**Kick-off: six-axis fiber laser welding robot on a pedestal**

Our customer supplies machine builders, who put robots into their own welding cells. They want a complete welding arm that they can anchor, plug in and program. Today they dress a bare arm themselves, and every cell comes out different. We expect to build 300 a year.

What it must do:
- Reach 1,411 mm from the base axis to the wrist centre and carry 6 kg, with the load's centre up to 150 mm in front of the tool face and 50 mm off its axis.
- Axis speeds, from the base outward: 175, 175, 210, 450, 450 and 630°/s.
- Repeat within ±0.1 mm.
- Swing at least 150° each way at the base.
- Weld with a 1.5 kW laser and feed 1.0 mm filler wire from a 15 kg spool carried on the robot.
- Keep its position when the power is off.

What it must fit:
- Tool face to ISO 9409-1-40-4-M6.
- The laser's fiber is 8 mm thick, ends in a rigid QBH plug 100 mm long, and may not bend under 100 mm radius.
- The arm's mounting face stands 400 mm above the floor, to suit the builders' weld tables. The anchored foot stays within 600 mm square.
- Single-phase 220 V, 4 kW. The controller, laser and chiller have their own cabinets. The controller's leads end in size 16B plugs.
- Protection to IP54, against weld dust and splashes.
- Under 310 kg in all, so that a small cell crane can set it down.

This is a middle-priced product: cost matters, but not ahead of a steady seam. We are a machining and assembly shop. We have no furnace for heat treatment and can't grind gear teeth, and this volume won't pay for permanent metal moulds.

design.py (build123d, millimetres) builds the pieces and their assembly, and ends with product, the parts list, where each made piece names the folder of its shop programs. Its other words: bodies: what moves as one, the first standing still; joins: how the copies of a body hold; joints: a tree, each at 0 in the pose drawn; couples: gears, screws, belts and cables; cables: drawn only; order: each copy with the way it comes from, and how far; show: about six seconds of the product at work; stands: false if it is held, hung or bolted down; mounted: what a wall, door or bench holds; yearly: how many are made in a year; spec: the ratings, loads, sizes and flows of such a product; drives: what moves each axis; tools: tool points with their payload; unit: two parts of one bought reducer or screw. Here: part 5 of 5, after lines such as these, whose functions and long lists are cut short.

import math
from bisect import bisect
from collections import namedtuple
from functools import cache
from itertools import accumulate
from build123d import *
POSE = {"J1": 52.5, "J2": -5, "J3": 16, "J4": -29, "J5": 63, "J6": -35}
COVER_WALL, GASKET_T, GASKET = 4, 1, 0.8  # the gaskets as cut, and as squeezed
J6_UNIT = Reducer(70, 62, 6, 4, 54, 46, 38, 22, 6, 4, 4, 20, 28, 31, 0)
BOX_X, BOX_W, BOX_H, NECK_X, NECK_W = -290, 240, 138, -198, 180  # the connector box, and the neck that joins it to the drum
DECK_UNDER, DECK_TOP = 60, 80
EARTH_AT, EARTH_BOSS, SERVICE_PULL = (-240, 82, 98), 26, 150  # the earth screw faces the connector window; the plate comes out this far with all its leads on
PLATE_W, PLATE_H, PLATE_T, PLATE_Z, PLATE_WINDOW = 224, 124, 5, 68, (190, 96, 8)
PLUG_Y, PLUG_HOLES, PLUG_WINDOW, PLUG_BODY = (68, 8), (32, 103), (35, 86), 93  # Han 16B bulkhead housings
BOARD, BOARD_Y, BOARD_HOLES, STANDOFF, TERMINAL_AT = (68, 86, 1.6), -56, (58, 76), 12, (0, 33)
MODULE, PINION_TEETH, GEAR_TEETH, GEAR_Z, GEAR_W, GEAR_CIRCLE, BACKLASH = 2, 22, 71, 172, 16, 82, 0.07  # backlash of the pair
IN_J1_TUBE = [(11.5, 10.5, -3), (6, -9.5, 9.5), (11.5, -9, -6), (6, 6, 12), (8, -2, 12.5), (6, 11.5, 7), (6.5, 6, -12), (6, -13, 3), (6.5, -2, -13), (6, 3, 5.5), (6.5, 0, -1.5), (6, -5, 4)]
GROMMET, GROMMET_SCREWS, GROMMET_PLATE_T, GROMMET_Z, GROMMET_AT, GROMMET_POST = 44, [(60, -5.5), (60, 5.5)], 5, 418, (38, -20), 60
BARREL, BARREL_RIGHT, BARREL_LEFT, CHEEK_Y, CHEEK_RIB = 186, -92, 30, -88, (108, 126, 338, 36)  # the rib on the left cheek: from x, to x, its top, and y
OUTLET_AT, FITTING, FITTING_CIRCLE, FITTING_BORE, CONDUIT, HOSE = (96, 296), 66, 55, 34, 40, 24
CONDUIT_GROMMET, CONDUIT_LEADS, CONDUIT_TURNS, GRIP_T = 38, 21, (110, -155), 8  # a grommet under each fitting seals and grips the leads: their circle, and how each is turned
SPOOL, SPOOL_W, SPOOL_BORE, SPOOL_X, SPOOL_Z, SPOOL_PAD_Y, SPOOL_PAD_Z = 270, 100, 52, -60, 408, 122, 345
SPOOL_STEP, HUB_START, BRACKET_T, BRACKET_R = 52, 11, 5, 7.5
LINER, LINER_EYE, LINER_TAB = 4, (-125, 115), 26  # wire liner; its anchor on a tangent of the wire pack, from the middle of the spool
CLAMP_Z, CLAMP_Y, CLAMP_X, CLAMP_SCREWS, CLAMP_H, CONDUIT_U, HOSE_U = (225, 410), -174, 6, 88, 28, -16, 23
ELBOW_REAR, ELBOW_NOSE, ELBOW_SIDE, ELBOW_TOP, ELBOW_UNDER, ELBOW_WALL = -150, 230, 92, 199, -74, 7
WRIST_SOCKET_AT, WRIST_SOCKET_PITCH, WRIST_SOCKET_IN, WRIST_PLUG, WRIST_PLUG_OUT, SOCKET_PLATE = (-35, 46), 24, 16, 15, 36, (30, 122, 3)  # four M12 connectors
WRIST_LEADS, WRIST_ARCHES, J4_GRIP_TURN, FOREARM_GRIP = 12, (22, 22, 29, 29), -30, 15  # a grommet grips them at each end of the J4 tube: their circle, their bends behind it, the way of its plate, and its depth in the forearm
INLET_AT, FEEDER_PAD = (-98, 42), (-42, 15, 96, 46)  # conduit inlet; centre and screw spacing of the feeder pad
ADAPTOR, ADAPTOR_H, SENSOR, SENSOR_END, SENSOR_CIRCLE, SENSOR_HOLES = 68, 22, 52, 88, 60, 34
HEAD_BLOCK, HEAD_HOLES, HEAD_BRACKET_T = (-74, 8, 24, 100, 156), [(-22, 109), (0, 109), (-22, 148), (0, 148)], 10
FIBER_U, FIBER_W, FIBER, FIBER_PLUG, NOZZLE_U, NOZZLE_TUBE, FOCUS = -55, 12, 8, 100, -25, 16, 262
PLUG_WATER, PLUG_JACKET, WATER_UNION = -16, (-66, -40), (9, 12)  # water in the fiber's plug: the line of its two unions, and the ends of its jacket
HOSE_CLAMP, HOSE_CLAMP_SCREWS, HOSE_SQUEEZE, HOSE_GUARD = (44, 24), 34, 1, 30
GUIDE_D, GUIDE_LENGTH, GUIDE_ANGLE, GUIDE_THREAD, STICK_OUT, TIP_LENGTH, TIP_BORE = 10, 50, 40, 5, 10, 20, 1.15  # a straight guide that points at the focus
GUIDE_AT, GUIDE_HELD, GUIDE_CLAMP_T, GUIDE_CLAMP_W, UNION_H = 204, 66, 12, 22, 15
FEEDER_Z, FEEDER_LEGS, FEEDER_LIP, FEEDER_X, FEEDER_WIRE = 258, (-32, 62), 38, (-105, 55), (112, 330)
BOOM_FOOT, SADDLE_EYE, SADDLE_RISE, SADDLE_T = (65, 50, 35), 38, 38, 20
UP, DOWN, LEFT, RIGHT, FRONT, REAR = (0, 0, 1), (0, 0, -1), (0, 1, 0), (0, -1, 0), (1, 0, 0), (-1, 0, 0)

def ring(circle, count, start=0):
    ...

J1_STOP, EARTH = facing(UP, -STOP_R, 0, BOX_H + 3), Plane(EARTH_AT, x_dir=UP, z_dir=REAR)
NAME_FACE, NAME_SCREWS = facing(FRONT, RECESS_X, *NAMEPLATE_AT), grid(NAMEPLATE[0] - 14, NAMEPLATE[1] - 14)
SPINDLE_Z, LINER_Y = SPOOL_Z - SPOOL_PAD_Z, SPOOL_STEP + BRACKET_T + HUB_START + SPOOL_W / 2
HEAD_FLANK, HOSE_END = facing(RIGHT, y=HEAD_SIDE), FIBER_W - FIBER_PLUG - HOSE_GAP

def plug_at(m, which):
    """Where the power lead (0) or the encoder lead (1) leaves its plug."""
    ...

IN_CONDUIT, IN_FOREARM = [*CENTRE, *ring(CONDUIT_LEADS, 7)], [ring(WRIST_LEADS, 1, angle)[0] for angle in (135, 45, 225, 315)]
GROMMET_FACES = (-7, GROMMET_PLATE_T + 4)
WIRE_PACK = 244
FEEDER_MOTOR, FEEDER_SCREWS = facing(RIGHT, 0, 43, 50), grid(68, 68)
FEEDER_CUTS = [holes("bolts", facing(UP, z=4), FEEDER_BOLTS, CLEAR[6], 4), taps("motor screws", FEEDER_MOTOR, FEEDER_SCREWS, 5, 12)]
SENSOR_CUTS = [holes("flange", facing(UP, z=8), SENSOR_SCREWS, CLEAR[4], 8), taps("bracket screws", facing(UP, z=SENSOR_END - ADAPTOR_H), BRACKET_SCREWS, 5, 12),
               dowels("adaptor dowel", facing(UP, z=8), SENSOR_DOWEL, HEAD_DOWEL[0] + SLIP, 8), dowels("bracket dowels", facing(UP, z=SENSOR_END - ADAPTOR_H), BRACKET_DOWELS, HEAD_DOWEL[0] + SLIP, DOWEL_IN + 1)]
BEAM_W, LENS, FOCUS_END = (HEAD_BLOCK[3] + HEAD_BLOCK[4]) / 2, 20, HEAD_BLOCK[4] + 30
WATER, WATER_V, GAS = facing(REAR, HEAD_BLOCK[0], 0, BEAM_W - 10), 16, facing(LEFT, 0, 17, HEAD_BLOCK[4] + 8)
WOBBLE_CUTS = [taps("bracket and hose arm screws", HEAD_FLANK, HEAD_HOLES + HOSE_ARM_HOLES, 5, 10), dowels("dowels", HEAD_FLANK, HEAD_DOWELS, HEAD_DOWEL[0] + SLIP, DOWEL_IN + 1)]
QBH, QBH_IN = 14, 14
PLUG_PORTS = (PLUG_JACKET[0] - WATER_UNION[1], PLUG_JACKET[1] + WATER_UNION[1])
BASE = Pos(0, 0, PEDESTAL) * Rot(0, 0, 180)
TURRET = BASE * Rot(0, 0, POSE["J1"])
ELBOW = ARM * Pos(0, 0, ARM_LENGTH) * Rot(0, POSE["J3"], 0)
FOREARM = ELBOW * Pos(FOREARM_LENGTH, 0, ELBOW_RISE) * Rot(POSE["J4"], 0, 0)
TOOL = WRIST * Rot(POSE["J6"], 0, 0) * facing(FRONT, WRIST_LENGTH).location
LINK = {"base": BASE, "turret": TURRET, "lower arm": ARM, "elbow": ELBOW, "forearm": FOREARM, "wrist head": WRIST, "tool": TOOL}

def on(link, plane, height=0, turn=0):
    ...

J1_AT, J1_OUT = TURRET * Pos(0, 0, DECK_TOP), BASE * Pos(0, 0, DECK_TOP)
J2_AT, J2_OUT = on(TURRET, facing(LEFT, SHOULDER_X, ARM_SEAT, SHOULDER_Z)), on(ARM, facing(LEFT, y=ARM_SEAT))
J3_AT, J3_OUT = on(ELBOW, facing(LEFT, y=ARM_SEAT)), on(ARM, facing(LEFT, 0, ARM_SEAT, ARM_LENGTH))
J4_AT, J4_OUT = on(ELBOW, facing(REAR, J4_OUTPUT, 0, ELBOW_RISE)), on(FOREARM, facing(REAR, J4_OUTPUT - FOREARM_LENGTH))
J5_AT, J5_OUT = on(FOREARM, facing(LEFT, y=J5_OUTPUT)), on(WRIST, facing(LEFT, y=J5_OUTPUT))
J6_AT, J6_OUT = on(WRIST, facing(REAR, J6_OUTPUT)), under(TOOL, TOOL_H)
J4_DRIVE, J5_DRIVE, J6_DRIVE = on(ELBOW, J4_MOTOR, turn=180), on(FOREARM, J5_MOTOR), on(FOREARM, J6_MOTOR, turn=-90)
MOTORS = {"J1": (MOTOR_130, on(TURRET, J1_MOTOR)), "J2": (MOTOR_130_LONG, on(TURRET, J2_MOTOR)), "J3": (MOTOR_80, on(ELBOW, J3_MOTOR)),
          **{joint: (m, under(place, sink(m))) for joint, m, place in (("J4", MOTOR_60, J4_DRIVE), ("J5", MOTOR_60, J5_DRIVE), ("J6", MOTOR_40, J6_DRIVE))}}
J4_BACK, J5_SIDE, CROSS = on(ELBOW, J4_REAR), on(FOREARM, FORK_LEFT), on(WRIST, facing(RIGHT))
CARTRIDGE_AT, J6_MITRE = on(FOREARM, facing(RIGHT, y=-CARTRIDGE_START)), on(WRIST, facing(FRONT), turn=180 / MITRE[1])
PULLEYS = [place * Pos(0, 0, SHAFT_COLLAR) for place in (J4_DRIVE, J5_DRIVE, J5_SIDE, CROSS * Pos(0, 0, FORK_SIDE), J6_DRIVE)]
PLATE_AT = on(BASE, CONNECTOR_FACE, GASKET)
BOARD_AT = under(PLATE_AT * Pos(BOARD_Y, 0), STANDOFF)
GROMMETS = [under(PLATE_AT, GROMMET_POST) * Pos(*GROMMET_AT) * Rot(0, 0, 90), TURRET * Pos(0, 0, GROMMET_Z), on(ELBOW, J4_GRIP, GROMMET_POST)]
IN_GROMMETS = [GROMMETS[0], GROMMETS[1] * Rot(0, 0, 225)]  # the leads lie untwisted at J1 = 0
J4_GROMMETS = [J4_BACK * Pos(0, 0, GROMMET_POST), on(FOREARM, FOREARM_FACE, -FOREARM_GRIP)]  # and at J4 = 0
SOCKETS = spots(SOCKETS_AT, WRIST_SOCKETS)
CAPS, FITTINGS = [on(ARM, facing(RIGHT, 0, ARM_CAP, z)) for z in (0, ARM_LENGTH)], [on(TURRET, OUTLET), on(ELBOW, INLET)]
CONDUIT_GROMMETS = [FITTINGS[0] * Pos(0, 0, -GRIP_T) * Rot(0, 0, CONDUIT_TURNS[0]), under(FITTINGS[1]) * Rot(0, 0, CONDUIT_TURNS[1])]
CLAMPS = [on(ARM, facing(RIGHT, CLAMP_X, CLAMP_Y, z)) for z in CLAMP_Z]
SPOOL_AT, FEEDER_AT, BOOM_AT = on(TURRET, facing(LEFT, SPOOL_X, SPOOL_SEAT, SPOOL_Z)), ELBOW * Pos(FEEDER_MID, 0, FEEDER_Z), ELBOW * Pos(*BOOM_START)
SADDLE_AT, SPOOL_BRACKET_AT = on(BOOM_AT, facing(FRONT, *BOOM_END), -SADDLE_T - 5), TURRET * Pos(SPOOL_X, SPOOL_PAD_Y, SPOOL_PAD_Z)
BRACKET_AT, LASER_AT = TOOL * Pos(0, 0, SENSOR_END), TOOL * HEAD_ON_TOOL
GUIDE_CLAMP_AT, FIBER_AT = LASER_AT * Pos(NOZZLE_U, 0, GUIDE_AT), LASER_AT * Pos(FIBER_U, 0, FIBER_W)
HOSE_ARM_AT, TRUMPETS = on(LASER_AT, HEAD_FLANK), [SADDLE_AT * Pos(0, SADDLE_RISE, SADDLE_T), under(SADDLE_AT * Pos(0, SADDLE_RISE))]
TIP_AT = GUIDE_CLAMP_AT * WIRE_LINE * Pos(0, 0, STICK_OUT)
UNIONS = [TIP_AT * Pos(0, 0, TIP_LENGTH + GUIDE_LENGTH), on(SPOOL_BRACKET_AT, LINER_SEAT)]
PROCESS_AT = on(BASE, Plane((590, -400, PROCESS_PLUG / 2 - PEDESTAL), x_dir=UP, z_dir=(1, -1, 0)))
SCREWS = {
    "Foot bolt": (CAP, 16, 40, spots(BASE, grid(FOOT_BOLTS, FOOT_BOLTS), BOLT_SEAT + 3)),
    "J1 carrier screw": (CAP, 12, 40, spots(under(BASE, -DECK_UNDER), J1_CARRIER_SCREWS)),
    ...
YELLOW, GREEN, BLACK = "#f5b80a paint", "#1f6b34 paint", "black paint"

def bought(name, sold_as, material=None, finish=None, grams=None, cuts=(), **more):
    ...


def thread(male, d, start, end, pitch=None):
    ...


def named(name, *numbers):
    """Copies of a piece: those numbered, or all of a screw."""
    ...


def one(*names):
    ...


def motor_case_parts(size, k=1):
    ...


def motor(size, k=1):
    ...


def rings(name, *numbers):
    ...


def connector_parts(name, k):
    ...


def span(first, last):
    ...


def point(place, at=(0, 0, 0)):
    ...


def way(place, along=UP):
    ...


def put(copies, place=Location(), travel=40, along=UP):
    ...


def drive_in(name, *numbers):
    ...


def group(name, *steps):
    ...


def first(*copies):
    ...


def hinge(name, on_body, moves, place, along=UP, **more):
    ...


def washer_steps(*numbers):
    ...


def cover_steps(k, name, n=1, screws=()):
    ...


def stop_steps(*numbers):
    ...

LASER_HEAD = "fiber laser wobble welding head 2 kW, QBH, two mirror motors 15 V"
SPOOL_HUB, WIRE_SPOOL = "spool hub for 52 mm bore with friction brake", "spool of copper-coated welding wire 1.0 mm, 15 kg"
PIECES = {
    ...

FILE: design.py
    **bought("Foot washer", "ISO7089 M16"), **bought("Dowel", "ISO2338 6x14"), **bought("Foot dowel", "ISO2338 10x24"), **bought("Head dowel", "ISO2338 4x10"),
    **bought("Diamond pin", "hardened diamond locating pin, head 4 g6 x 5, shank 3 p6 x 4", "steel", "steel", 0.6),
    **bought("Spindle nut", "ISO7040 M12"), **bought("Feeder nut", "ISO7040 M6"),
    **bought("Collision sensor", "torch collision sensor with 24 V break contact", "aluminium", "aluminium", 520, SENSOR_CUTS),
    **bought("Head block", LASER_HEAD, "aluminium", BLACK, 1500, WOBBLE_CUTS), **bought("Collimator", LASER_HEAD, "stainless steel", "aluminium", 420, threads=[thread(False, QBH, FIBER_W, FIBER_W + QBH_IN, 1)]), **bought("Focus unit", LASER_HEAD, "stainless steel", "aluminium", 220),
    **bought("Nozzle", LASER_HEAD, "copper", "copper", 15), **bought("Lens", LASER_HEAD, "glass", "clear", 2), **bought("Mirror", LASER_HEAD, "glass", "chrome", 2),
    **bought("Spool spindle", SPOOL_HUB, "steel", "zinc steel", 350, threads=[thread(True, 12, 0, -20)]),
    **bought("Spool hub", SPOOL_HUB, "PA6", "black plastic", 220, threads=[thread(True, SPOOL_BORE - 0.4, HUB_START + SPOOL_W - 2, HUB_START + SPOOL_W + 14, 3)]),
    **bought("Spool nut", "hand nut for a spool hub", "PA6", "black plastic", 40, threads=[thread(False, SPOOL_BORE - 0.4, 0, 15, 3)]),
    **bought("Spool", WIRE_SPOOL, "PS", "#e9e4e2 plastic", 700), **bought("Wire", WIRE_SPOOL, "steel", "copper", 15000),
    **bought("Feeder", "four-roll wire feed unit for 0.8 to 1.6 mm wire", "aluminium", BLACK, 2400, FEEDER_CUTS), **bought("Feeder motor", "DC gear motor 24 V 60 W", "steel", "dark grey paint", 1500),
    **{name: {"bought": f"{standard} M{d}x{length}"} for name, (standard, d, length, places) in SCREWS.items()},
}

BODIES = {
    "base": one("Floor plate"),
    "turret": [*one("Turret", "Nameplate", "J1 reducer case", "J1 reducer seal", "Centre gear bearing outer", "Lip seal", "J2 reducer case", "J2 reducer seal", "Conduit fitting", "Spool bracket", "Spool spindle", "Spindle nut"),
               *motor_case_parts(130), *motor_case_parts("130 long"), *named("Motor 130 seal", 1, 2), *named("Bumper", 1, 2), *named("Stop screw", 1, 2), *named("J1 case screw"), *named("Large motor screw"),
               *named("Grease plug", 1, 2, 3), *named("J2 case screw"), *named("Fitting screw", *span(1, 4)), *named("Nameplate screw"), *named("Spool bracket screw"),
               "Grommet plate-2", "Harness grommet-2", *named("Grommet plate screw", 3, 4), "J1 hood-1", "J1 tube seal-2", "Conduit grommet-1", "Liner union-2"],
    "J1 centre gear": [*one("J1 reducer input", "Centre gear", "Centre gear bearing inner"), *named("Centre gear screw")],
    "J1 rotor": one("Motor 130 rotor", "Pinion", "Pinion washer", "Pinion screw"),
    "J2 rotor": one("Motor 130 long rotor", "J2 reducer input", "J2 input screw"),
    "spool": one("Spool hub", "Spool", "Wire", "Spool nut"),
    "lower arm": [*one("Lower arm", "J2 reducer carrier", "J3 reducer carrier", "Shoulder cap", "Elbow cap"), *named("Conduit clamp half", *span(1, 4)), *named("Grease plug", 4, 5), *named("Carrier seal", 1, 2),
                  *named("J2 carrier screw"), *named("J3 carrier screw"), *named("Cap screw"), *named("Clamp screw")],
    "elbow": [*one("Elbow housing", "J3 reducer case", "J3 reducer seal", "Motor 80 seal", "Side gasket", "Side cover", "Rear gasket", "Rear cover", "J4 motor plate", "J4 belt", "Drive tube bearing outer", "J4 circular spline",
                   "Wrist socket plate", "Feeder bracket", "Feeder", "Feeder motor", "Boom foot", "Boom", "Saddle"), *named("Boom cap", 1, 2), *motor_case_parts(80), *motor_case_parts(60), "Conduit fitting-2", "Grease plug-6", *named("Bumper", 3, 4),
              *named("Stop screw", 3, 4), *named("Fitting screw", *span(5, 8)), *named("J3 case screw"), *named("J3 motor screw"), *named("Side cover screw"), *named("Rear cover screw"),
              *named("Motor plate screw", *span(1, 4)), *named("Small motor screw", *span(1, 4)), *named("J4 case screw"), *named("Feeder bracket screw"), *named("Feeder bolt"), *named("Feeder nut", *span(1, 4)),
              *named("Feeder motor screw"), *named("Boom foot screw"), *named("Boom set screw"), *named("Boom key screw"), *named("Wrist socket screw"),
              *connector_parts("Wrist", 1), *connector_parts("Wrist", 2), *connector_parts("Encoder", 1), *connector_parts("Encoder", 2), *named("Socket nut", *span(1, 4)),
              "Conduit grommet-2", "J4 grommet-1", "Grommet plate-3", *named("Grommet post", 3, 4), *named("Grommet plate screw", 5, 6), *named("Hose trumpet", 1, 2)],
    "J3 rotor": one("Motor 80 rotor", "J3 reducer input", "J3 input screw"),
    "J4 rotor": one("Motor 60 rotor", "J4 motor pulley", "End washer", "Pulley screw"),
    "J4 drive": [*one("J4 wave generator", "Drive tube", "J4 pulley", "Drive tube bearing inner", "Guard tube bearing outer"), *named("Drive tube set screw")],
    "forearm": [*one("Forearm", "J4 flexspline", "J4 flange", "J4 guard tube", "J4 tube bush", "Guard tube bearing inner", "J5 motor plate", "J6 motor plate", "J5 belt", "J6 belt", "J5 circular spline", "Cartridge", "Wrist bearing inner"),
                *motor_case_parts(60, 2), *motor_case_parts(40), *named("Belt gasket", 1, 2), *named("Belt cover", 1, 2), *named("Cross shaft bearing outer", 1, 2), *named("Belt cover screw"),
                *named("Motor plate screw", *span(5, 12)), *named("Small motor screw", *span(5, 8)), *named("J6 motor screw"), *named("J4 output screw"), *named("Forearm screw"),
                *named("Wrist case screw", *span(1, 6)), *named("Cartridge screw"), "Dowel-2", *one("Forearm grommet", "Cross shaft seal", "J5 input bearing outer")],
    "J5 rotor": ["Motor 60 rotor-2", "J5 motor pulley-1", "End washer-2", "Pulley screw-2"],
    "J5 drive": ["J5 wave generator-1", "J5 input bearing inner-1", "J5 tail bearing inner-1", "Wrist pulley-1", "End washer-3", "Pulley screw-3"],
    "J6 rotor": ["Motor 40 rotor-1", "J6 motor pulley-1", "J6 end washer-2", "J6 pulley screw-2"],
    "J6 cross shaft": [*one("Cross shaft", "Key", "Spacer", "Cross shaft pulley", "Mitre gear", "Mitre shim", "Mitre set screw", "J6 end washer", "J6 pulley screw"), *named("Cross shaft bearing inner", 1, 2)],
    "wrist head": [*one("Wrist head", "J5 flexspline", "Load ring", "Wrist bearing outer", "J6 circular spline", "J5 tail bearing outer"), *named("J6 input bearing outer", 1, 2),
                   *named("J5 output screw"), *named("Wrist case screw", *span(7, 12)), *named("Grease plug", 7, 8)],
    "J6 drive": ["J6 wave generator-1", "J6 mitre gear-1", "Mitre shim-2", "Mitre set screw-2", *named("J6 input bearing inner", 1, 2)],
    "tool": [*one("Tool flange", "J6 flexspline", "Dowel", "Tool adaptor", "Collision sensor", "Head bracket", "Head block", "Collimator", "Fiber plug", "Focus unit", "Nozzle", "Guide clamp", "Wire guide", "Wire tip", "Liner union"),
             *named("Lens", 1, 2, 3), *named("Mirror", 1, 2), *named("Head dowel", 1, 2), *named("Diamond pin", 1, 2, 3), *named("Tool flange screw"), *named("Adaptor screw"), *named("Sensor screw"), *named("Head bracket screw"), *named("Head screw"),
             *named("Guide set screw"), "Hose arm-1", *named("Hose clamp half", 1, 2), *named("Hose clamp screw")],
}

# The order leaves the leads out, simplified. The main harness comes made up on the connector plate, and is drawn in through the connector window and up the J1 tube; the hood goes over it, and its upper grommet is closed from above.
# The four wrist leads lie in the forearm first: each motor is plugged outside its window, and the lead is drawn back as it goes in. Their M12 plugs pass the J4 tube one by one as the wrist is mounted.
# The mitre gears are shimmed to 0.05 of backlash, and their room gets 25 cm3 of gear grease, a third of what it holds: the air over it takes up the warming, at 0.15 bar.
# The J1 reducer is greased from a port on the turret with the drain plug out, so that the old grease leaves under it; the second port vents the gear room.
# The input gears of J2 and J3 come loose with their reducers and stay on the motor when it is changed; here they go in with the reducer
ORDER = [
    first("Floor plate-1"), put(one("Column")), put(one("Top plate")), put(named("Foot dowel", 1, 2), travel=15),
    group("J1 reducer", first(*one("J1 reducer case", "J1 reducer carrier", "J1 reducer input")), put(one("J1 reducer seal"), travel=90), put(one("Centre gear"), travel=50), drive_in("Centre gear screw"),
          put(one("Centre gear bearing inner", "Centre gear bearing outer"), travel=15)),
    group("guard tube", first("J1 guard tube-1"), put(one("J1 tube seal"), travel=150)),
    group("drained base", first("Base-1"), put(one("Drain seal"), travel=10), drive_in("Drain plug")),
    group("base and turret", first("Turret-1"), put(["@J1 reducer"], travel=100, along=DOWN), drive_in("J1 case screw"), put(["@drained base"], travel=100, along=DOWN), drive_in("J1 carrier screw"),
          put(["@guard tube"], travel=240, along=DOWN), drive_in("J1 tube screw")),
    put(["@base and turret"], travel=60), *(step for k in span(1, 4) for step in (put(named("Foot washer", k), travel=10), drive_in("Foot bolt", k))),
    put(one("Stop pin"), travel=40), put(one("Stop sleeve"), travel=30),
    put(one("Lip seal"), travel=25), drive_in("Grease plug", 1, 2), drive_in("Grease plug", 3), put(one("Nameplate"), on(TURRET, NAME_FACE), 30), drive_in("Nameplate screw"),
    group("J1 motor", first(*motor(130)), put(one("Motor 130 seal"), MOTORS["J1"][1], 60, DOWN), put(one("Pinion"), travel=50, along=DOWN), put(one("Pinion washer"), travel=10, along=DOWN), drive_in("Pinion screw")),
    put(["@J1 motor"], travel=260), drive_in("Large motor screw", *span(1, 4)),
    group("J2 reducer", first(*one("J2 reducer case", "J2 reducer carrier", "J2 reducer input")), put(one("J2 reducer seal"), J2_AT, 90)),
    put(["@J2 reducer"], J2_AT, 130, DOWN), drive_in("J2 case screw"),
    group("J2 motor", first(*motor("130 long")), put(["Motor 130 seal-2"], J2_AT, 60, DOWN)),
    put(["@J2 motor"], J2_AT, 60), drive_in("Large motor screw", *span(5, 8)), drive_in("J2 input screw"), *stop_steps(1, 2),
    put(one("Conduit grommet"), FITTINGS[0], 15), put(one("Conduit fitting"), FITTINGS[0]), drive_in("Fitting screw", *span(1, 4)),
    put(["Carrier seal-1"], J2_AT, 10, DOWN), put(one("Lower arm"), J2_AT, 80, DOWN), drive_in("J2 carrier screw"), drive_in("Grease plug", 4), put(one("Shoulder cap"), CAPS[0], 20), drive_in("Cap screw", *span(1, 4)),
    group("J3 reducer", first(*one("J3 reducer case", "J3 reducer carrier", "J3 reducer input")), put(one("J3 reducer seal"), J3_AT, 70), put(["Carrier seal-2"], J3_AT, 10, DOWN)),
    group("J3 motor", first(*motor(80)), put(one("Motor 80 seal"), J3_AT, 40, DOWN)),
    group("J4 reducer", first(*one("J4 circular spline", "J4 flexspline", "J4 wave generator")), put(one("Drive tube"), J4_AT, 25), drive_in("Drive tube set screw", 1), drive_in("Drive tube set screw", 2),
          put(one("Drive tube bearing inner", "Drive tube bearing outer"), J4_AT, 45)),
    group("J4 pulley", first("J4 pulley-1"), put(one("Guard tube bearing inner", "Guard tube bearing outer"), J4_AT, 15)),
    group("wrist sockets", first("Wrist socket plate-1"), *(put(connector_parts(name, k), J4_AT, 40, DOWN) for k in (1, 2) for name in ("Wrist", "Encoder")), put(named("Socket nut", *span(1, 4)), J4_AT, 40)),
    group("J4 output", first("J4 flange-1"), put(one("J4 guard tube"), J4_AT, 30), put(["Dowel-2"], J4_AT, 12, DOWN)),
    group("J4 motor", first(*motor(60)), put(one("J4 motor plate"), J4_DRIVE, 35), drive_in("Small motor screw", *span(1, 4)), put(one("J4 motor pulley"), PULLEYS[0], 30)),
    group("elbow", first("Elbow housing-1"), put(["@J3 reducer"], J3_AT, 110, DOWN), drive_in("J3 case screw"), put(["@J3 motor"], J3_AT, 130), drive_in("J3 motor screw"), drive_in("J3 input screw"),
          drive_in("Grease plug", 6), *stop_steps(3, 4), put(["Conduit grommet-2"], FITTINGS[1], 15), put(["Conduit fitting-2"], FITTINGS[1]), drive_in("Fitting screw", *span(5, 8)),
          put(["@J4 reducer"], J4_AT, 420, DOWN), drive_in("J4 case screw"),
          put(["@J4 motor"], J4_DRIVE, 120), drive_in("Motor plate screw", *span(1, 4)), put(one("J4 belt"), J4_AT, 35),
          put(["@J4 pulley"], J4_AT, 35), drive_in("Drive tube set screw", 3), drive_in("Drive tube set screw", 4), *washer_steps(1),
          put(["@J4 output"], J4_AT, 450, DOWN), drive_in("J4 output screw"), put(one("J4 tube bush"), J4_AT, 10), put(["@wrist sockets"], J4_AT, 20), drive_in("Wrist socket screw")),
    put(["@elbow"], J3_AT, 60), drive_in("J3 carrier screw"), drive_in("Grease plug", 5), put(one("Elbow cap"), CAPS[1], 20), drive_in("Cap screw", *span(5, 8)),
    group("J5 motor", first(*motor(60, 2)), put(one("J5 motor plate"), J5_DRIVE, 35), drive_in("Small motor screw", *span(5, 8)), put(one("J5 motor pulley"), PULLEYS[1], 30)),
    group("J6 motor", first(*motor(40)), put(one("J6 motor plate"), J6_DRIVE, 30), drive_in("J6 motor screw"), put(one("J6 motor pulley"), PULLEYS[4], 25)),

    group("J6 reducer", first(*one("J6 circular spline", "J6 flexspline", "J6 wave generator"), *rings("J6 input bearing", 1, 2)),
          put(["Mitre shim-2"], J6_AT, 25), put(one("J6 mitre gear"), J6_AT, 25), drive_in("Mitre set screw", 2)),
    group("cross shaft", first("Cartridge-1"), put(one("Cross shaft bearing inner", "Cross shaft bearing outer"), CROSS, 18, DOWN), put(one("Cross shaft seal"), CROSS, 10, DOWN), put(one("Cross shaft"), CROSS, 50, DOWN), put(one("Spacer"), CROSS, 45),
          put(rings("Cross shaft bearing", 2), CROSS, 25), put(one("Key"), CROSS, 8, FRONT), put(one("Mitre shim"), CROSS, 25, DOWN), put(one("Mitre gear"), CROSS, 25, DOWN),
          drive_in("Mitre set screw", 1)),
    group("wrist head", first("Wrist head-1"), put(one("Wrist bearing inner", "Wrist bearing outer"), CROSS, 12), drive_in("Grease plug", 7), drive_in("Grease plug", 8)),
    group("wrist", first("Forearm-1"), put(["@wrist head"], FOREARM, 110, FRONT), put(one("Forearm grommet"), FOREARM, 20, REAR),
          put([*one("J5 circular spline", "J5 flexspline", "J5 wave generator"), *rings("J5 input bearing"), *rings("J5 tail bearing")], J5_AT, 35), drive_in("Wrist case screw", *span(1, 6)),
          put(one("Load ring"), CROSS, 80), put(named("J5 output screw"), CROSS, 90), put(["@J6 reducer"], J6_AT, 60, DOWN), drive_in("Wrist case screw", *span(7, 12)),
          {"put": ["@cross shaft"], "path": [[round(c * travel, 3) for c in way(CROSS)] for travel in (5, 50)], "lead": 120, "at": point(CROSS)}, drive_in("Cartridge screw"),  # it turns as the spiral teeth mesh
          put(one("Wrist pulley"), PULLEYS[2], 25), put(one("Cross shaft pulley"), PULLEYS[3], 25),
          put(["@J6 motor"], J6_DRIVE, 115), drive_in("Motor plate screw", *span(9, 12)), put(one("J6 belt"), J6_DRIVE, 20), put(named("J6 end washer", 1, 2), J6_DRIVE, 10), drive_in("J6 pulley screw"),
          put(["@J5 motor"], J5_DRIVE, 120), drive_in("Motor plate screw", *span(5, 8)), put(one("J5 belt"), J5_DRIVE, 20), *washer_steps(2, 3),
          put(one("Tool flange"), TOOL, 15), drive_in("Tool flange screw"), put(one("Dowel"), TOOL, 15)),
    put(["@wrist"], J4_AT, 30, DOWN), *(drive_in("Forearm screw", k) for k in (3, 4, 1, 6, 5, 2)),
    *(group(f"grommet {k}", first(f"Grommet plate-{k}"), put([copy], place, 15)) for k, (copy, place) in enumerate(zip([*named("Harness grommet", 1, 2), "J4 grommet-1"], GROMMETS), 1)),
    put(named("Grommet post", 3, 4), J4_BACK, 10), put(["@grommet 3"], J4_BACK, 15), drive_in("Grommet plate screw", 5, 6),
    *cover_steps(0, "Side"), *cover_steps(1, "Rear"), *cover_steps(2, "Belt", 1, span(1, 6)), *cover_steps(3, "Belt", 2, span(7, 12)),
    put(named("Conduit clamp half", 1, 2), CLAMPS[0]), put(named("Conduit clamp half", 3, 4), CLAMPS[0]), drive_in("Clamp screw"),
    group("connector plate", first("Connector plate-1"), put(named("Standoff", *span(1, 4)), BOARD_AT, 10), put(one("Battery board"), BOARD_AT, 20), drive_in("Board screw"),
          put(one("Power socket", "Power plug"), PLATE_AT, 25), put(one("Signal socket", "Signal plug"), PLATE_AT, 25), drive_in("Plug screw"),
          put(named("Grommet post", 1, 2), BOARD_AT, 10), put(["@grommet 1"], BOARD_AT, 15), drive_in("Grommet plate screw", 1, 2)),
    put(one("Earth terminal"), PLATE_AT, 60), drive_in("Earth screw"), put(one("Connector gasket"), PLATE_AT, 10), put(["@connector plate"], PLATE_AT, SERVICE_PULL), drive_in("Connector plate screw"),
    group("hood", first("J1 hood-1"), put(["J1 tube seal-2"], travel=12, along=DOWN)), put(["@hood"], travel=220), put(["@grommet 2"]), drive_in("Grommet plate screw", 3, 4),
    group("spool holder", first("Spool bracket-1"), put(one("Spool spindle", "Spool hub"), SPOOL_AT, 30), put(one("Spindle nut"), SPOOL_AT, 22, DOWN), put(["Liner union-2"], travel=10)),
    put(["@spool holder"], SPOOL_AT, 40), drive_in("Spool bracket screw"), put(one("Spool", "Wire"), SPOOL_AT, 125), put(one("Spool nut"), SPOOL_AT, 20),
    group("feeder bracket", first("Feeder bracket-1"), put(one("Boom foot"), ELBOW, 70, RIGHT), drive_in("Boom foot screw")),
    group("feeder", first("Feeder-1"), put(one("Feeder motor"), ELBOW, 30, RIGHT), drive_in("Feeder motor screw")),
    put(["@feeder bracket"], ELBOW), drive_in("Feeder bracket screw"), put(["@feeder"], ELBOW), drive_in("Feeder bolt"), *(put(named("Feeder nut", k), ELBOW, 9, DOWN) for k in span(1, 4)),
    put(one("Boom"), ELBOW, 110, FRONT), drive_in("Boom key screw"), drive_in("Boom set screw", 1),
    group("saddle", first("Saddle-1"), *(put(named("Hose trumpet", k), place, 15) for k, place in enumerate(TRUMPETS, 1))), put(["@saddle"], ELBOW, 65, FRONT), drive_in("Boom set screw", 2),
    put(["Boom cap-1"], ELBOW, 15, REAR), put(["Boom cap-2"], ELBOW, 45, FRONT),
    put(one("Tool adaptor"), TOOL, 15), drive_in("Adaptor screw"), put(one("Diamond pin"), TOOL, 10), put(one("Collision sensor"), TOOL, 15), drive_in("Sensor screw"),
    group("head bracket", first("Head bracket-1"), put(["Head dowel-1", "Diamond pin-2"], TOOL, 10, DOWN), put(["Head dowel-2", "Diamond pin-3"], TOOL, 10, LEFT)), put(["@head bracket"], TOOL, 15), drive_in("Head bracket screw"),
    put([*one("Head block", "Collimator", "Focus unit", "Nozzle"), *named("Lens", 1, 2, 3), *named("Mirror", 1, 2)], TOOL, 70, LEFT), drive_in("Head screw", *span(1, 4)),
    group("wire guide", first("Wire guide-1"), put(one("Wire tip"), TIP_AT, 10, DOWN), put(one("Liner union"), TIP_AT, 10)),
    put(one("Guide clamp"), LASER_AT, 75), drive_in("Guide set screw", 1), put(["@wire guide"], TIP_AT, 70), drive_in("Guide set screw", 2), put(one("Fiber plug"), FIBER_AT, 18, DOWN),
    put(one("Hose arm"), HOSE_ARM_AT, 20), drive_in("Head screw", 5, 6), *(put(named("Hose clamp half", k), HOSE_ARM_AT, 30, DOWN) for k in (1, 2)), drive_in("Hose clamp screw"), put(one("Process plug")),
]

# ---- Cable ways: stations of (link, point, heading), each in its link's own frame
def station(link, at, heading, place=None):
    place = place or LINK[link]
    return link, Vector(point(place, at)), Vector(way(place, heading))


def route(*stations):
    return [station(*s) for s in stations]


def quarter(link, centre, radius, heading, onward, place=None):
    """The stations of a square bend round a centre, from one heading to the other."""
    a, b, half = Vector(heading), Vector(onward), math.sqrt(0.5)
    return [(link, centre + (a * s - b * c) * radius, a * c + b * s, place) for s, c in ((0, 1), (half, half), (1, 0))]


def strand(stations, u, v, across=None):
    """One lead of a bundle: it keeps its place (u, v) beside the bundle's middle; u lies along across at first."""
    heading, out = stations[0][2], []
    across = Vector(across) if across else Vector(1, 2, 20).cross(heading).normalized()
    for link, at, ahead in stations:
        if heading.cross(ahead).length > 1e-4:
            across = across.rotate(Axis((0, 0, 0), heading.cross(ahead)), heading.get_angle(ahead))
        heading = ahead
        out.append((link, at + across * u + heading.cross(across) * v, heading))
    return out


def into_plug(joint, which, side=REAR):
    """The end of a lead on a motor's plug, which it enters from the given side."""
    m, place = MOTORS[joint]
    at = Vector(plug_at(m, which))
    if m.frame > 80:
        side = DOWN
    elif side != REAR:
        at += Vector(1.2, 6.5 * side[1], 7 * side[2])
    return station({"J1": "turret", "J2": "turret", "J3": "elbow", "J4": "elbow"}.get(joint, "forearm"), at, -Vector(side), place)


def cable(d, finish, stations):
    return {"d": d, "finish": finish, "through": [[link, [round(c, 2) for c in at], [round(c, 4) for c in heading]] for link, at, heading in stations]}


INSERT_X, CLAMP_MID = BOX_X + 14 - PLATE_T - GASKET, CLAMP_Y - CLAMP_H
# The leads have 770 between their two grommets, so that J1 twists them 220 degrees a metre at most; they are torsion cable for 360.
# Of this, 190 is slack, and lies under the deck as a service loop: it lets the connector plate come out for a change of cells, with every lead on.
TRUNK = route(*[("base", (0, 0, z), UP, GROMMETS[0]) for z in GROMMET_FACES], ("base", (-158, 14, 35), (1, -0.85, -0.15)), ("base", (-119, -54, 29), (0.3, -1, 0)), ("base", (-58, -115, 27), (1, -0.1, -0.1)),
              *quarter("base", Vector(0, -56, DECK_UNDER + 8), 56, LEFT, UP))
CONDUIT_WAY = route(*[("turret", (OUTLET_AT[0], BARREL_RIGHT - out, OUTLET_AT[1]), RIGHT) for out in (8, 20)], ("turret", (100, -208, 336), (0.1, -1, 1)), ("turret", (112, -248, 432), (0.15, 0, 1)),
                    *[("lower arm", (CLAMP_X + CONDUIT_U, CLAMP_MID, z), UP) for z in (CLAMP_Z[0] - 10, CLAMP_Z[1] + 10)],
                    ("lower arm", (-177, -279, 649), (-1, -0.2, 0.1)), ("lower arm", (-402, -231, 489), (-0.15, 0.47, -0.87)), ("lower arm", (-278, -95, 335), (0.86, 0.5, -0.05)),
                    *[("elbow", (*INLET_AT, ELBOW_UNDER - out), UP) for out in (20, 8)])
DOWN_THE_WELL = route(("turret", (2, -36, GROMMET_Z + 46), RIGHT), ("turret", (4, -72, GROMMET_Z + 4), DOWN), ("turret", (12, -52, 345), (0.25, 0.4, -0.9)))
TO_OUTLET = route(*quarter("turret", Vector(OUTLET_AT[0] - 38, -70, OUTLET_AT[1]), 38, FRONT, RIGHT))


def up_the_arm(u, v):
    """From the motor well through the grommet in the cheek, the conduit and the grommet under the elbow."""
    outlet, inlet = [*TO_OUTLET[-1:], *CONDUIT_WAY[:-2]], [*CONDUIT_WAY[-2:], station("elbow", (*INLET_AT, ELBOW_UNDER + 22), UP)]
    return [*strand(DOWN_THE_WELL + TO_OUTLET[:-1], u, v, way(TURRET, FRONT)), *(s for run, place in zip((outlet, inlet), CONDUIT_GROMMETS) for s in strand(run, u, v, way(place, FRONT)))]


# The wrist's leads part at their plugs under the rear cover, so that the J4 belt and the forearm come off with the main harness in place.
# They twist only along the J4 tube, over the 455 straight between its two grommets: 330 degrees a metre at most. Their bends and plugs lie still.
def through_j4(k):
    """From its plug, in an arch under the rear cover, and through both grommets."""
    start, end, r, top = (J4_BACK.inverse() * SOCKETS[k]).position, Vector(*IN_FOREARM[k]), WRIST_ARCHES[k], GROMMET_POST + GROMMET_FACES[1]
    across = (end - start).normalized()
    return route(("elbow", start + (0, 0, WRIST_PLUG_OUT), UP, J4_BACK), *quarter("elbow", start + across * r + (0, 0, top), r, UP, across, J4_BACK),
                 *quarter("elbow", end - across * r + (0, 0, top), r, across, DOWN, J4_BACK), ("elbow", end + (0, 0, GROMMET_FACES[0]), DOWN, J4_GROMMETS[0]),
                 *[("forearm", end + (0, 0, z), DOWN, J4_GROMMETS[1]) for z in (GRIP_T, -15)])


def behind_j1(y):
    return route(("turret", (-62, y / 2, 478), REAR), ("turret", (-190, y, 455), (-1, 0, -0.7)))


def over_j5(y):
    return route(("forearm", (-300, y / 2, 14), (1, 0, 0.25)), ("forearm", (-215, y, 35), FRONT), ("forearm", (-160, y, 35), FRONT))


# Each lead: joint, power (0) or encoder (1), its place in the conduit and in the J4 tube, its last stations, and the side of its plug
Lead = namedtuple("Lead", "joint which in_conduit in_forearm last side")
LEADS = [
    Lead("J1", 0, None, None, [*behind_j1(-18), *route(("turret", (-247, -18, 345), DOWN), ("turret", (-247, -18, 279), DOWN))], DOWN),
    Lead("J1", 1, None, None, [*behind_j1(18), station("turret", (-215, 18, 371), DOWN)], DOWN),
    Lead("J2", 0, None, None, route(("turret", (42, 28, 470), (0.8, 0.6, 0))), DOWN),
    Lead("J2", 1, None, None, route(("turret", (12, 40, 462), (0.5, 0.85, 0)), ("turret", (70, 110, 418), (0.5, 0.8, -0.3))), DOWN),
    Lead("J3", 0, IN_CONDUIT[0], None, route(("elbow", (-84, 62, -12), (0.6, 0.45, 0.65))), REAR),
    Lead("J3", 1, IN_CONDUIT[1], None, route(("elbow", (-78, 62, -14), (0.6, 0.7, 0.45)), ("elbow", (-45, 103, 0), (0.2, 1, 0))), DOWN),
    Lead("J4", 0, IN_CONDUIT[2], None, route(("elbow", (-98, 69, 15), UP)), LEFT),
    Lead("J4", 1, IN_CONDUIT[3], None, route(("elbow", (-55, 69, 22), (0.35, 0, 1))), LEFT),
    Lead("J5", 0, IN_CONDUIT[4], IN_FOREARM[0], [], REAR),
    Lead("J5", 1, IN_CONDUIT[5], IN_FOREARM[1], route(("forearm", (-330, 0, -14), (1, -0.15, 0)), ("forearm", (-250, -14, -8), FRONT)), DOWN),
    Lead("J6", 0, IN_CONDUIT[6], IN_FOREARM[2], over_j5(4), LEFT),
    Lead("J6", 1, IN_CONDUIT[7], IN_FOREARM[3], [*over_j5(13), station("forearm", (-138, 13, 33), (1, 0.05, -0.15))], DOWN),
]


def harness(lead, in_tube):
    d, u, v = in_tube
    inward = (1, -1)[lead.which]
    pin = station("base", (INSERT_X, PLUG_Y[lead.which] - 11 * inward, PLATE_Z + GROMMET_AT[1] + 1.2 * u), (1, -0.8 * inward, 0))
    above = [station("turret", (u, v, z), UP, IN_GROMMETS[1]) for z in GROMMET_FACES]
    runs = [[pin, *strand(TRUNK, u, v, way(GROMMETS[0], FRONT)), *above, *(up_the_arm(*lead.in_conduit) if lead.in_conduit else [])]]
    if lead.in_forearm:
        socket = SOCKETS[k := IN_FOREARM.index(lead.in_forearm)]
        z = (ELBOW.inverse() * socket).position.Z
        runs[0] += route(("elbow", (-96, 4, -12), (0, -1, 0.3)), *[("elbow", (-98, WRIST_SOCKET_AT[0], z - 30), UP)] * (z > 40), ("elbow", (0, 0, -WRIST_SOCKET_IN), UP, socket))
        runs.append(through_j4(k))
    runs[-1] += [*lead.last, into_plug(lead.joint, lead.which, lead.side)]
    return [cable(d, ("#e0701a rubber", "#2f8f46 rubber")[lead.which], run) for run in runs]


# The grey hose takes the fiber, water, gas and the leads of the welding outfit from the floor to the head; as it lies here, no bend is under the fiber's 100 mm.
HOSE_WAY = route(("base", (0, 0, -160), DOWN, PROCESS_AT), ("base", (300, -112, -290), (-0.42, 0.42, 0.8)), ("base", (244, -38, -62), (-0.18, -0.03, 1)),
                 ("turret", (2, -223, 159), (-0.1, -0.27, 0.96)), ("turret", (81, -285, 294), (0.88, -0.22, 0.42)), ("turret", (216, -248, 413), (0.35, 0.28, 0.9)),
                 *[("lower arm", (CLAMP_X + HOSE_U, CLAMP_MID, z), UP) for z in (CLAMP_Z[0] - 10, CLAMP_Z[1] + 10)], ("elbow", (-41, -206, 52), (-0.55, 0, 0.83)),
                 ("elbow", (-147, -160, 226), (0, 0.44, 0.9)), ("elbow", (-49, -95, 368), (0.88, 0.17, 0.45)), ("elbow", (285, -60, 470), (1, 0, 0.15)),
                 ("elbow", (0, SADDLE_RISE, SADDLE_T / 2), UP, SADDLE_AT), ("elbow", (617, -109, 409), (0.43, -0.6, -0.68)), ("elbow", (746, -262, 341), (0.95, -0.32, 0.06)),
                 ("elbow", (994, -178, 371), (0.3, 0.95, 0.02)), ("elbow", (937, -29, 348), (-0.85, 0.48, -0.24)), ("tool", (-100, 65, -235), (0.54, -0.77, 0.33), LASER_AT),
                 *[("tool", (FIBER_U, 0, w), UP, LASER_AT) for w in (HOSE_END - HOSE_CLAMP[1], HOSE_END)])
TO_FEEDER, PAST_SADDLE, IN_HOSE = HOSE_WAY[:10], HOSE_WAY[12:-3], ring(FIBER + 6.4, 6, -144)


def on_head(*stations):
    return route(*(("tool", *s, LASER_AT) for s in stations))


def from_cabinet(place):
    """The fiber and the hoses go on unbroken past the plug, to the laser, the chiller and the gas bottle, which are left out."""
    stations = strand(HOSE_WAY, *place)
    link, at, heading = stations[0]
    return [(link, at - heading * 320 + heading.cross(Vector(UP)) * 50, heading), *stations]


def fanned(place):
    """Out of the hose, a line stands clear of the fiber's plug."""
    return strand([*HOSE_WAY, station("tool", (0, 0, -FIBER_PLUG / 2), UP, FIBER_AT)], *(2.4 * c for c in place))[-1]


def at_head_union(side):
    """The last stations of a water hose that runs to one of the head's two unions."""
    return on_head(((HEAD_BLOCK[0] - 36, side * WATER_V, BEAM_W - 36), UP), (WATER.from_local_coords((side * WATER_V, 0, WATER_UNION[1])), FRONT))


def from_plug(place, way_up=HOSE_WAY):
    return strand([station("base", (0, 0, 0), DOWN, PROCESS_AT), *way_up], *place)


WIRE_AT, WIRE_TOP = Vector(0, FEEDER_WIRE[0], FEEDER_WIRE[1] - FEEDER_Z), TIP_LENGTH + GUIDE_THREAD

# Supply. The controller stands in its own cabinet: 220 V single phase, 4 kW; its two-channel stop chain drops the servo contactor, the brake supply and the laser's enable.
#   Power plug, 40 contacts of 16 A: six servo amplifiers on a 310 V link take 24 (the phases of J1 and J2 two each); 24 V 4 A for the brakes, one switched pair each, takes 12.
#   Protective earth, 4 mm2, goes from the plug's frame to its own screw in the base, and on in each power lead.
#   Signal plug, 72 contacts: 5 V 1.5 A for the encoders, an RS-485 pair each, which also reports the motor's thermal protector; 3.6 V from the battery board keeps their turn counts (12-core lead to the signal socket).
#   J1: 8 A rated, 24 A peak, 30 A amplifier; J2: 10 A, 30 A peak, 40 A amplifier; leads 4 x 1.5 + 2 x 0.5 for the brake.  J3: 4 A, 12 A peak, 15 A amplifier, 4 x 0.75 + 2 x 0.34.
#   J4, J5, J6: 1.6 A, 5 A peak at most, 6 A amplifiers, 4 x 0.34 + 2 x 0.25.  Encoders: three pairs of 0.14 in one shield (5 V, data, battery).
#   From the laser's cabinet, in the grey hose: feeder motor 24 V 2.5 A; mirror motors 15 V 2 A; the collision sensor's 24 V break contact, in the stop chain; water and gas.
#   The fiber's armour carries the laser's interlock pair, which the QBH socket closes: unplugged or broken, the laser can't fire.
CABLES = [
    *(run for runs in map(harness, LEADS, IN_J1_TUBE) for run in runs),
    # Protective earth: it lies in a bight, and is the last lead to come taut
    cable(4, "#9ac020 plastic", route(("base", (INSERT_X, PLUG_Y[0] + 11, PLATE_Z - 30), FRONT), ("base", (-215, 73, 22), (1, -0.05, -0.1)), *quarter("base", Vector(-150, 70, 36), 16, FRONT, UP),
                                      *quarter("base", Vector(-150, 70, 36), 16, UP, REAR)[1:], ("base", (-218, 75, 54), (-1, 0.1, 0)), ("base", (-20, 0, 3), FRONT, on(BASE, EARTH)))),
    cable(4, "#8d9199 plastic", route(("base", (INSERT_X, PLUG_Y[1] - 10, PLATE_Z + 27), FRONT), ("base", (INSERT_X + 52, -24, PLATE_Z + 40), (0, -1, 0.45)),
                                      ("base", (TERMINAL_AT[0], TERMINAL_AT[1] + 22, 24), DOWN, BOARD_AT), ("base", (TERMINAL_AT[0], TERMINAL_AT[1] + 4.5, 5), RIGHT, BOARD_AT))),
    cable(CONDUIT, "black plastic", CONDUIT_WAY),
    cable(HOSE, "#8d9199 plastic", HOSE_WAY),
    cable(HOSE_GUARD, "black plastic", HOSE_WAY[-3:-1]),  # a spiral guard stiffens the hose where it leaves the clamp, and keeps it to the fiber's radius
    cable(FIBER, "#e0b020 plastic", [*from_cabinet((0, 0)), station("tool", (0, 0, -FIBER_PLUG), UP, FIBER_AT)]),
    # The water, 2 litres a minute, goes through the fiber's plug, then round the mirrors, and back to the chiller.
    cable(6, "blue plastic", [*from_cabinet(IN_HOSE[0]), station("tool", (PLUG_WATER, 0, PLUG_PORTS[0]), UP, FIBER_AT)]),
    cable(6, "blue plastic", [station("tool", (PLUG_WATER, 0, PLUG_PORTS[1]), UP, FIBER_AT), *at_head_union(1)]),
    cable(6, "blue plastic", [*from_cabinet(IN_HOSE[1]), station("tool", (PLUG_WATER, -14, PLUG_JACKET[0]), UP, FIBER_AT), *at_head_union(-1)]),
    cable(6, "black rubber", [*from_plug(IN_HOSE[2], TO_FEEDER), station("elbow", (-80, -128, 294), (1, 0.2, 0.4)), station("elbow", (0, 0, 102), DOWN, on(FEEDER_AT, FEEDER_MOTOR))]),
    cable(4, "black rubber", [*from_plug(IN_HOSE[3]), fanned(IN_HOSE[3]), *route(("tool", (-50, 22, 12), (0.55, 0.65, 0.5)), ("tool", (-16, 48, 36), (0.9, 0.1, 0.4)), ("tool", (0, SENSOR / 2, 46), RIGHT))]),
    cable(6, "black rubber", [*from_plug(IN_HOSE[4]), fanned(IN_HOSE[4]), *on_head(((FIBER_U + 4, 66, BEAM_W - 30), UP), ((FIBER_U + 6, HEAD_BLOCK[2] + 16, BEAM_W), RIGHT))]),
    cable(6, "black plastic", [*from_cabinet(IN_HOSE[5]), fanned(IN_HOSE[5]), *on_head(((FIBER_U + 6, 50, 70), (0.3, 0.15, 1)), ((NOZZLE_U - 2, 56, 136), (0.1, 0, 1)), ((NOZZLE_U, 27, HEAD_BLOCK[4] + 8), RIGHT))]),
    # The liner from the spool is 1,650 long, for a span of 1,290 at most; both liners are gripped at each end, and keep the 105 radius that the wire springs back from.
    cable(1, "copper", route(("turret", (SPOOL_X - WIRE_PACK / 2 - 0.5, SPOOL_PAD_Y + LINER_Y, SPOOL_Z), UP), ("turret", (0, 0, -GUIDE_THREAD), UP, UNIONS[1]))),
    cable(LINER, "black plastic", route(("turret", (0, 0, -GUIDE_THREAD), UP, UNIONS[1]), ("turret", (0, 0, UNION_H + 10), UP, UNIONS[1]), ("turret", (-505, 295, 955), (-0.77, -0.13, 0.6)),
                                        ("elbow", (-350, 90, 340), (1, 0.15, -0.08)), ("elbow", WIRE_AT - (84, 0, 0), FRONT, FEEDER_AT))),
    cable(LINER, "black plastic", [station("elbow", WIRE_AT + (84, 0, 0), FRONT, FEEDER_AT), station("elbow", (290, -15, 440), (0.8, -0.45, 0.35)),
                                   *strand(PAST_SADDLE, -(HOSE + LINER) / 2 - 0.2, 0),  # taped to the hose
                                   *on_head(((FIBER_U - 35, 130, -145), (0.3, -0.45, 1)), ((FIBER_U - 59, 0, 108), UP)), *route(("tool", (0, 0, UNION_H), DOWN, UNIONS[0]), ("tool", (0, 0, WIRE_TOP), DOWN, TIP_AT))]),
    cable(1, "copper", route(("tool", (0, 0, WIRE_TOP), DOWN, TIP_AT), ("tool", (0, 0, -STICK_OUT), DOWN, TIP_AT))),  # the filler wire, to the focus
]


def move(seconds, *angles, **more):
    return {"move": {joint: angle - POSE[joint] for joint, angle in zip(POSE, angles)}, "seconds": seconds, **more}


SHOW = [move(0.4, 50, -3, 20, -32, 55, -23),
        *(move(0.5, *angles, steady=True) for angles in [(38, -19, 33, -27, 50, -39), (21, -31, 41, -15, 49, -61), (-1, -35, 43, -1, 48, -87), (-22, -31, 41, 15, 47, -113)]),
        move(0.5, -28, -27, 41, 55, 24, -60), move(0.7, -39, 30, 25, 109, 93, 3), move(0.6, -39, 44, 22, 108, 98, 2, steady=True), move(0.6, -39, 60, 15, 107, 102, 1, steady=True), move(1.2, *POSE.values())]

product = {
    "name": "Six-axis fiber laser welding robot, 1,411 mm reach",
    "yearly": 300,
    "pieces": PIECES,
    "bodies": BODIES,
    "joins": [["Column-1", "Floor plate-1", "weld"], ["Column-1", "Top plate-1", "weld"],  # MAG fillets all round
              ["J4 guard tube-1", "J4 flange-1", "glue"], ["Stop pin-1", "Base-1", "glue"],  # anaerobic retaining compound; a bent stop pin is warmed and drawn
              # The dowels (m6) grip by their own tolerance, and are drawn at the nominal size
              *[[a, b, "press"] for a, b in [
                  ("Centre gear bearing inner-1", "J1 reducer input-1"), ("Lip seal-1", "Turret-1"), ("Drive tube bearing inner-1", "Drive tube-1"), ("Guard tube bearing outer-1", "J4 pulley-1"),
                  ("Wrist bearing outer-1", "Wrist head-1"), ("Cross shaft bearing outer-1", "Cartridge-1"), ("Cross shaft bearing outer-2", "Cartridge-1"), ("Stop sleeve-1", "Stop pin-1"), ("J4 tube bush-1", "J4 guard tube-1"),
                  ("Dowel-1", "Tool flange-1"), ("Dowel-2", "J4 flange-1"), ("Foot dowel-1", "Top plate-1"), ("Foot dowel-2", "Top plate-1"), ("Diamond pin-1", "Tool adaptor-1"),
                  *((dowel, "Head bracket-1") for dowel in [*named("Head dowel", 1, 2), *named("Diamond pin", 2, 3)]),
                  ("Cross shaft seal-1", "Cartridge-1"), ("Hose trumpet-1", "Saddle-1"), ("Hose trumpet-2", "Saddle-1"), ("Harness grommet-2", "J1 hood-1"),
                  ("Conduit grommet-1", "Turret-1"), ("Conduit grommet-2", "Elbow housing-1"), ("J4 grommet-1", "Grommet plate-3"), ("Forearm grommet-1", "Forearm-1"),
                  ("Harness grommet-1", "Grommet plate-1"), ("Harness grommet-2", "Grommet plate-2"), ("Boom cap-1", "Boom-1"), ("Boom cap-2", "Boom-1")]]],
    # The ranges are the bare arm's. The controller keeps the head off the floor and the arm, and limits J1 and J6 to what the grey hose allows
    "joints": [
        hinge("J1", "base", "turret", J1_AT), hinge("J2", "turret", "lower arm", J2_AT), hinge("J3", "lower arm", "elbow", J3_AT),
        hinge("J4", "elbow", "forearm", J4_AT, DOWN), hinge("J5", "forearm", "wrist head", J5_AT), hinge("J6", "wrist head", "tool", J6_AT, DOWN),
        hinge("J1 centre gear", "turret", "J1 centre gear", TURRET * Pos(0, 0, GEAR_Z)), hinge("J1 rotor", "turret", "J1 rotor", MOTORS["J1"][1]),
        hinge("J2 rotor", "turret", "J2 rotor", MOTORS["J2"][1]), hinge("J3 rotor", "elbow", "J3 rotor", MOTORS["J3"][1]),
        hinge("J4 drive", "elbow", "J4 drive", J4_BACK, DOWN), hinge("J4 rotor", "elbow", "J4 rotor", MOTORS["J4"][1]),
        hinge("J5 drive", "forearm", "J5 drive", J5_SIDE), hinge("J5 rotor", "forearm", "J5 rotor", J5_DRIVE),
        hinge("J6 drive", "wrist head", "J6 drive", J6_AT * Pos(0, 0, J6_UNIT.back), DOWN), hinge("J6 rotor", "forearm", "J6 rotor", J6_DRIVE),
        hinge("J6 cross shaft", "wrist head", "J6 cross shaft", CARTRIDGE_AT),
        hinge("spool", "turret", "spool", SPOOL_AT, holds_by=one("Spool spindle", "Spool hub")),
    ],
    "couples": [
        {"follows": "J1 centre gear", "drive": "J1", "ratio": -32.54, "between": one("J1 reducer input", "J1 reducer carrier"), "unit": True},
        {"follows": "J1 rotor", "drive": "J1 centre gear", "ratio": -GEAR_TEETH / PINION_TEETH, "between": one("Pinion", "Centre gear")},
        {"follows": "J2 rotor", "drive": "J2", "ratio": 105, "between": one("J2 reducer input", "J2 reducer carrier"), "unit": True},
        {"follows": "J3 rotor", "drive": "J3", "ratio": -105, "between": one("J3 reducer input", "J3 reducer carrier"), "unit": True},
        {"follows": "J4 drive", "drive": "J4", "ratio": -50, "between": one("J4 wave generator", "J4 flexspline"), "unit": True},
        {"follows": "J4 rotor", "drive": "J4 drive", "between": one("J4 motor pulley", "J4 pulley"), "belt": "J4 belt-1"},
        {"follows": "J5 drive", "drive": "J5", "ratio": -50, "between": one("J5 wave generator", "J5 flexspline"), "unit": True},
        {"follows": "J5 rotor", "drive": "J5 drive", "between": one("J5 motor pulley", "Wrist pulley"), "belt": "J5 belt-1"},
        {"follows": "J6 drive", "drive": "J6", "ratio": -50, "between": one("J6 wave generator", "J6 flexspline"), "unit": True},
        {"follows": "J6 cross shaft", "drive": "J6 drive", "ratio": -1, "between": one("Mitre gear", "J6 mitre gear")},
        {"follows": "J6 rotor", "drive": "J6 cross shaft", "between": one("J6 motor pulley", "Cross shaft pulley"), "belt": "J6 belt-1"},
    ],
    # Rated and peak torque: the lesser of what the reducer bears and what the motor gives through it (three times at peak), at 80% in the cycloidal and 70% in the strain-wave drives
    "drives": [
        {"joint": "J1", "by": one("Motor 130 stator", "Motor 130 rotor"), "rated": 400, "peak": 1200, "speed": 175, "brake": True},
        {"joint": "J2", "by": one("Motor 130 long stator", "Motor 130 long rotor"), "rated": 490, "peak": 1225, "speed": 175, "brake": True},
        {"joint": "J3", "by": one("Motor 80 stator", "Motor 80 rotor"), "rated": 200, "peak": 600, "speed": 210, "brake": True},
        {"joint": "J4", "by": one("Motor 60 stator", "Motor 60 rotor"), "rated": 24, "peak": 72, "speed": 450, "brake": True},
        {"joint": "J5", "by": ["Motor 60 stator-2", "Motor 60 rotor-2"], "rated": 21, "peak": 44, "speed": 450, "brake": True},
        {"joint": "J6", "by": one("Motor 40 stator", "Motor 40 rotor"), "rated": 7, "peak": 23, "speed": 630, "brake": True, "with": "J5"},
    ],
    "tools": [{"on": "Tool flange-1", "at": point(TOOL), "payload_kg": 6}],  # the head that is drawn takes 3.7 kg of this
    "cables": CABLES,
    "order": ORDER,
    "show": SHOW,
    "stands": False,
    "mounted": ["Floor plate-1"],
    "spec": {"grams": 277000, "volts": 220, "watts": 4000, "ip": 54, "mates": [["Tool flange-1", "PCD 40"]],
             "flows": [{"of": "water", "bar": 4, "in": point(FIBER_AT, (PLUG_WATER, 0, PLUG_PORTS[0] + 2)), "out": point(FIBER_AT, (PLUG_WATER, 0, PLUG_PORTS[1] - 2)), "bore": 3},
                       {"of": "water", "bar": 4, "in": point(on(LASER_AT, WATER), (WATER_V, 0, 10)), "out": point(on(LASER_AT, WATER), (-WATER_V, 0, 10)), "bore": 3},
                       {"of": "argon", "bar": 0.5, "in": point(on(LASER_AT * Pos(NOZZLE_U, 0), GAS, 8)), "out": point(LASER_AT, (NOZZLE_U, 0, FOCUS - 8)), "bore": 2}]},
}
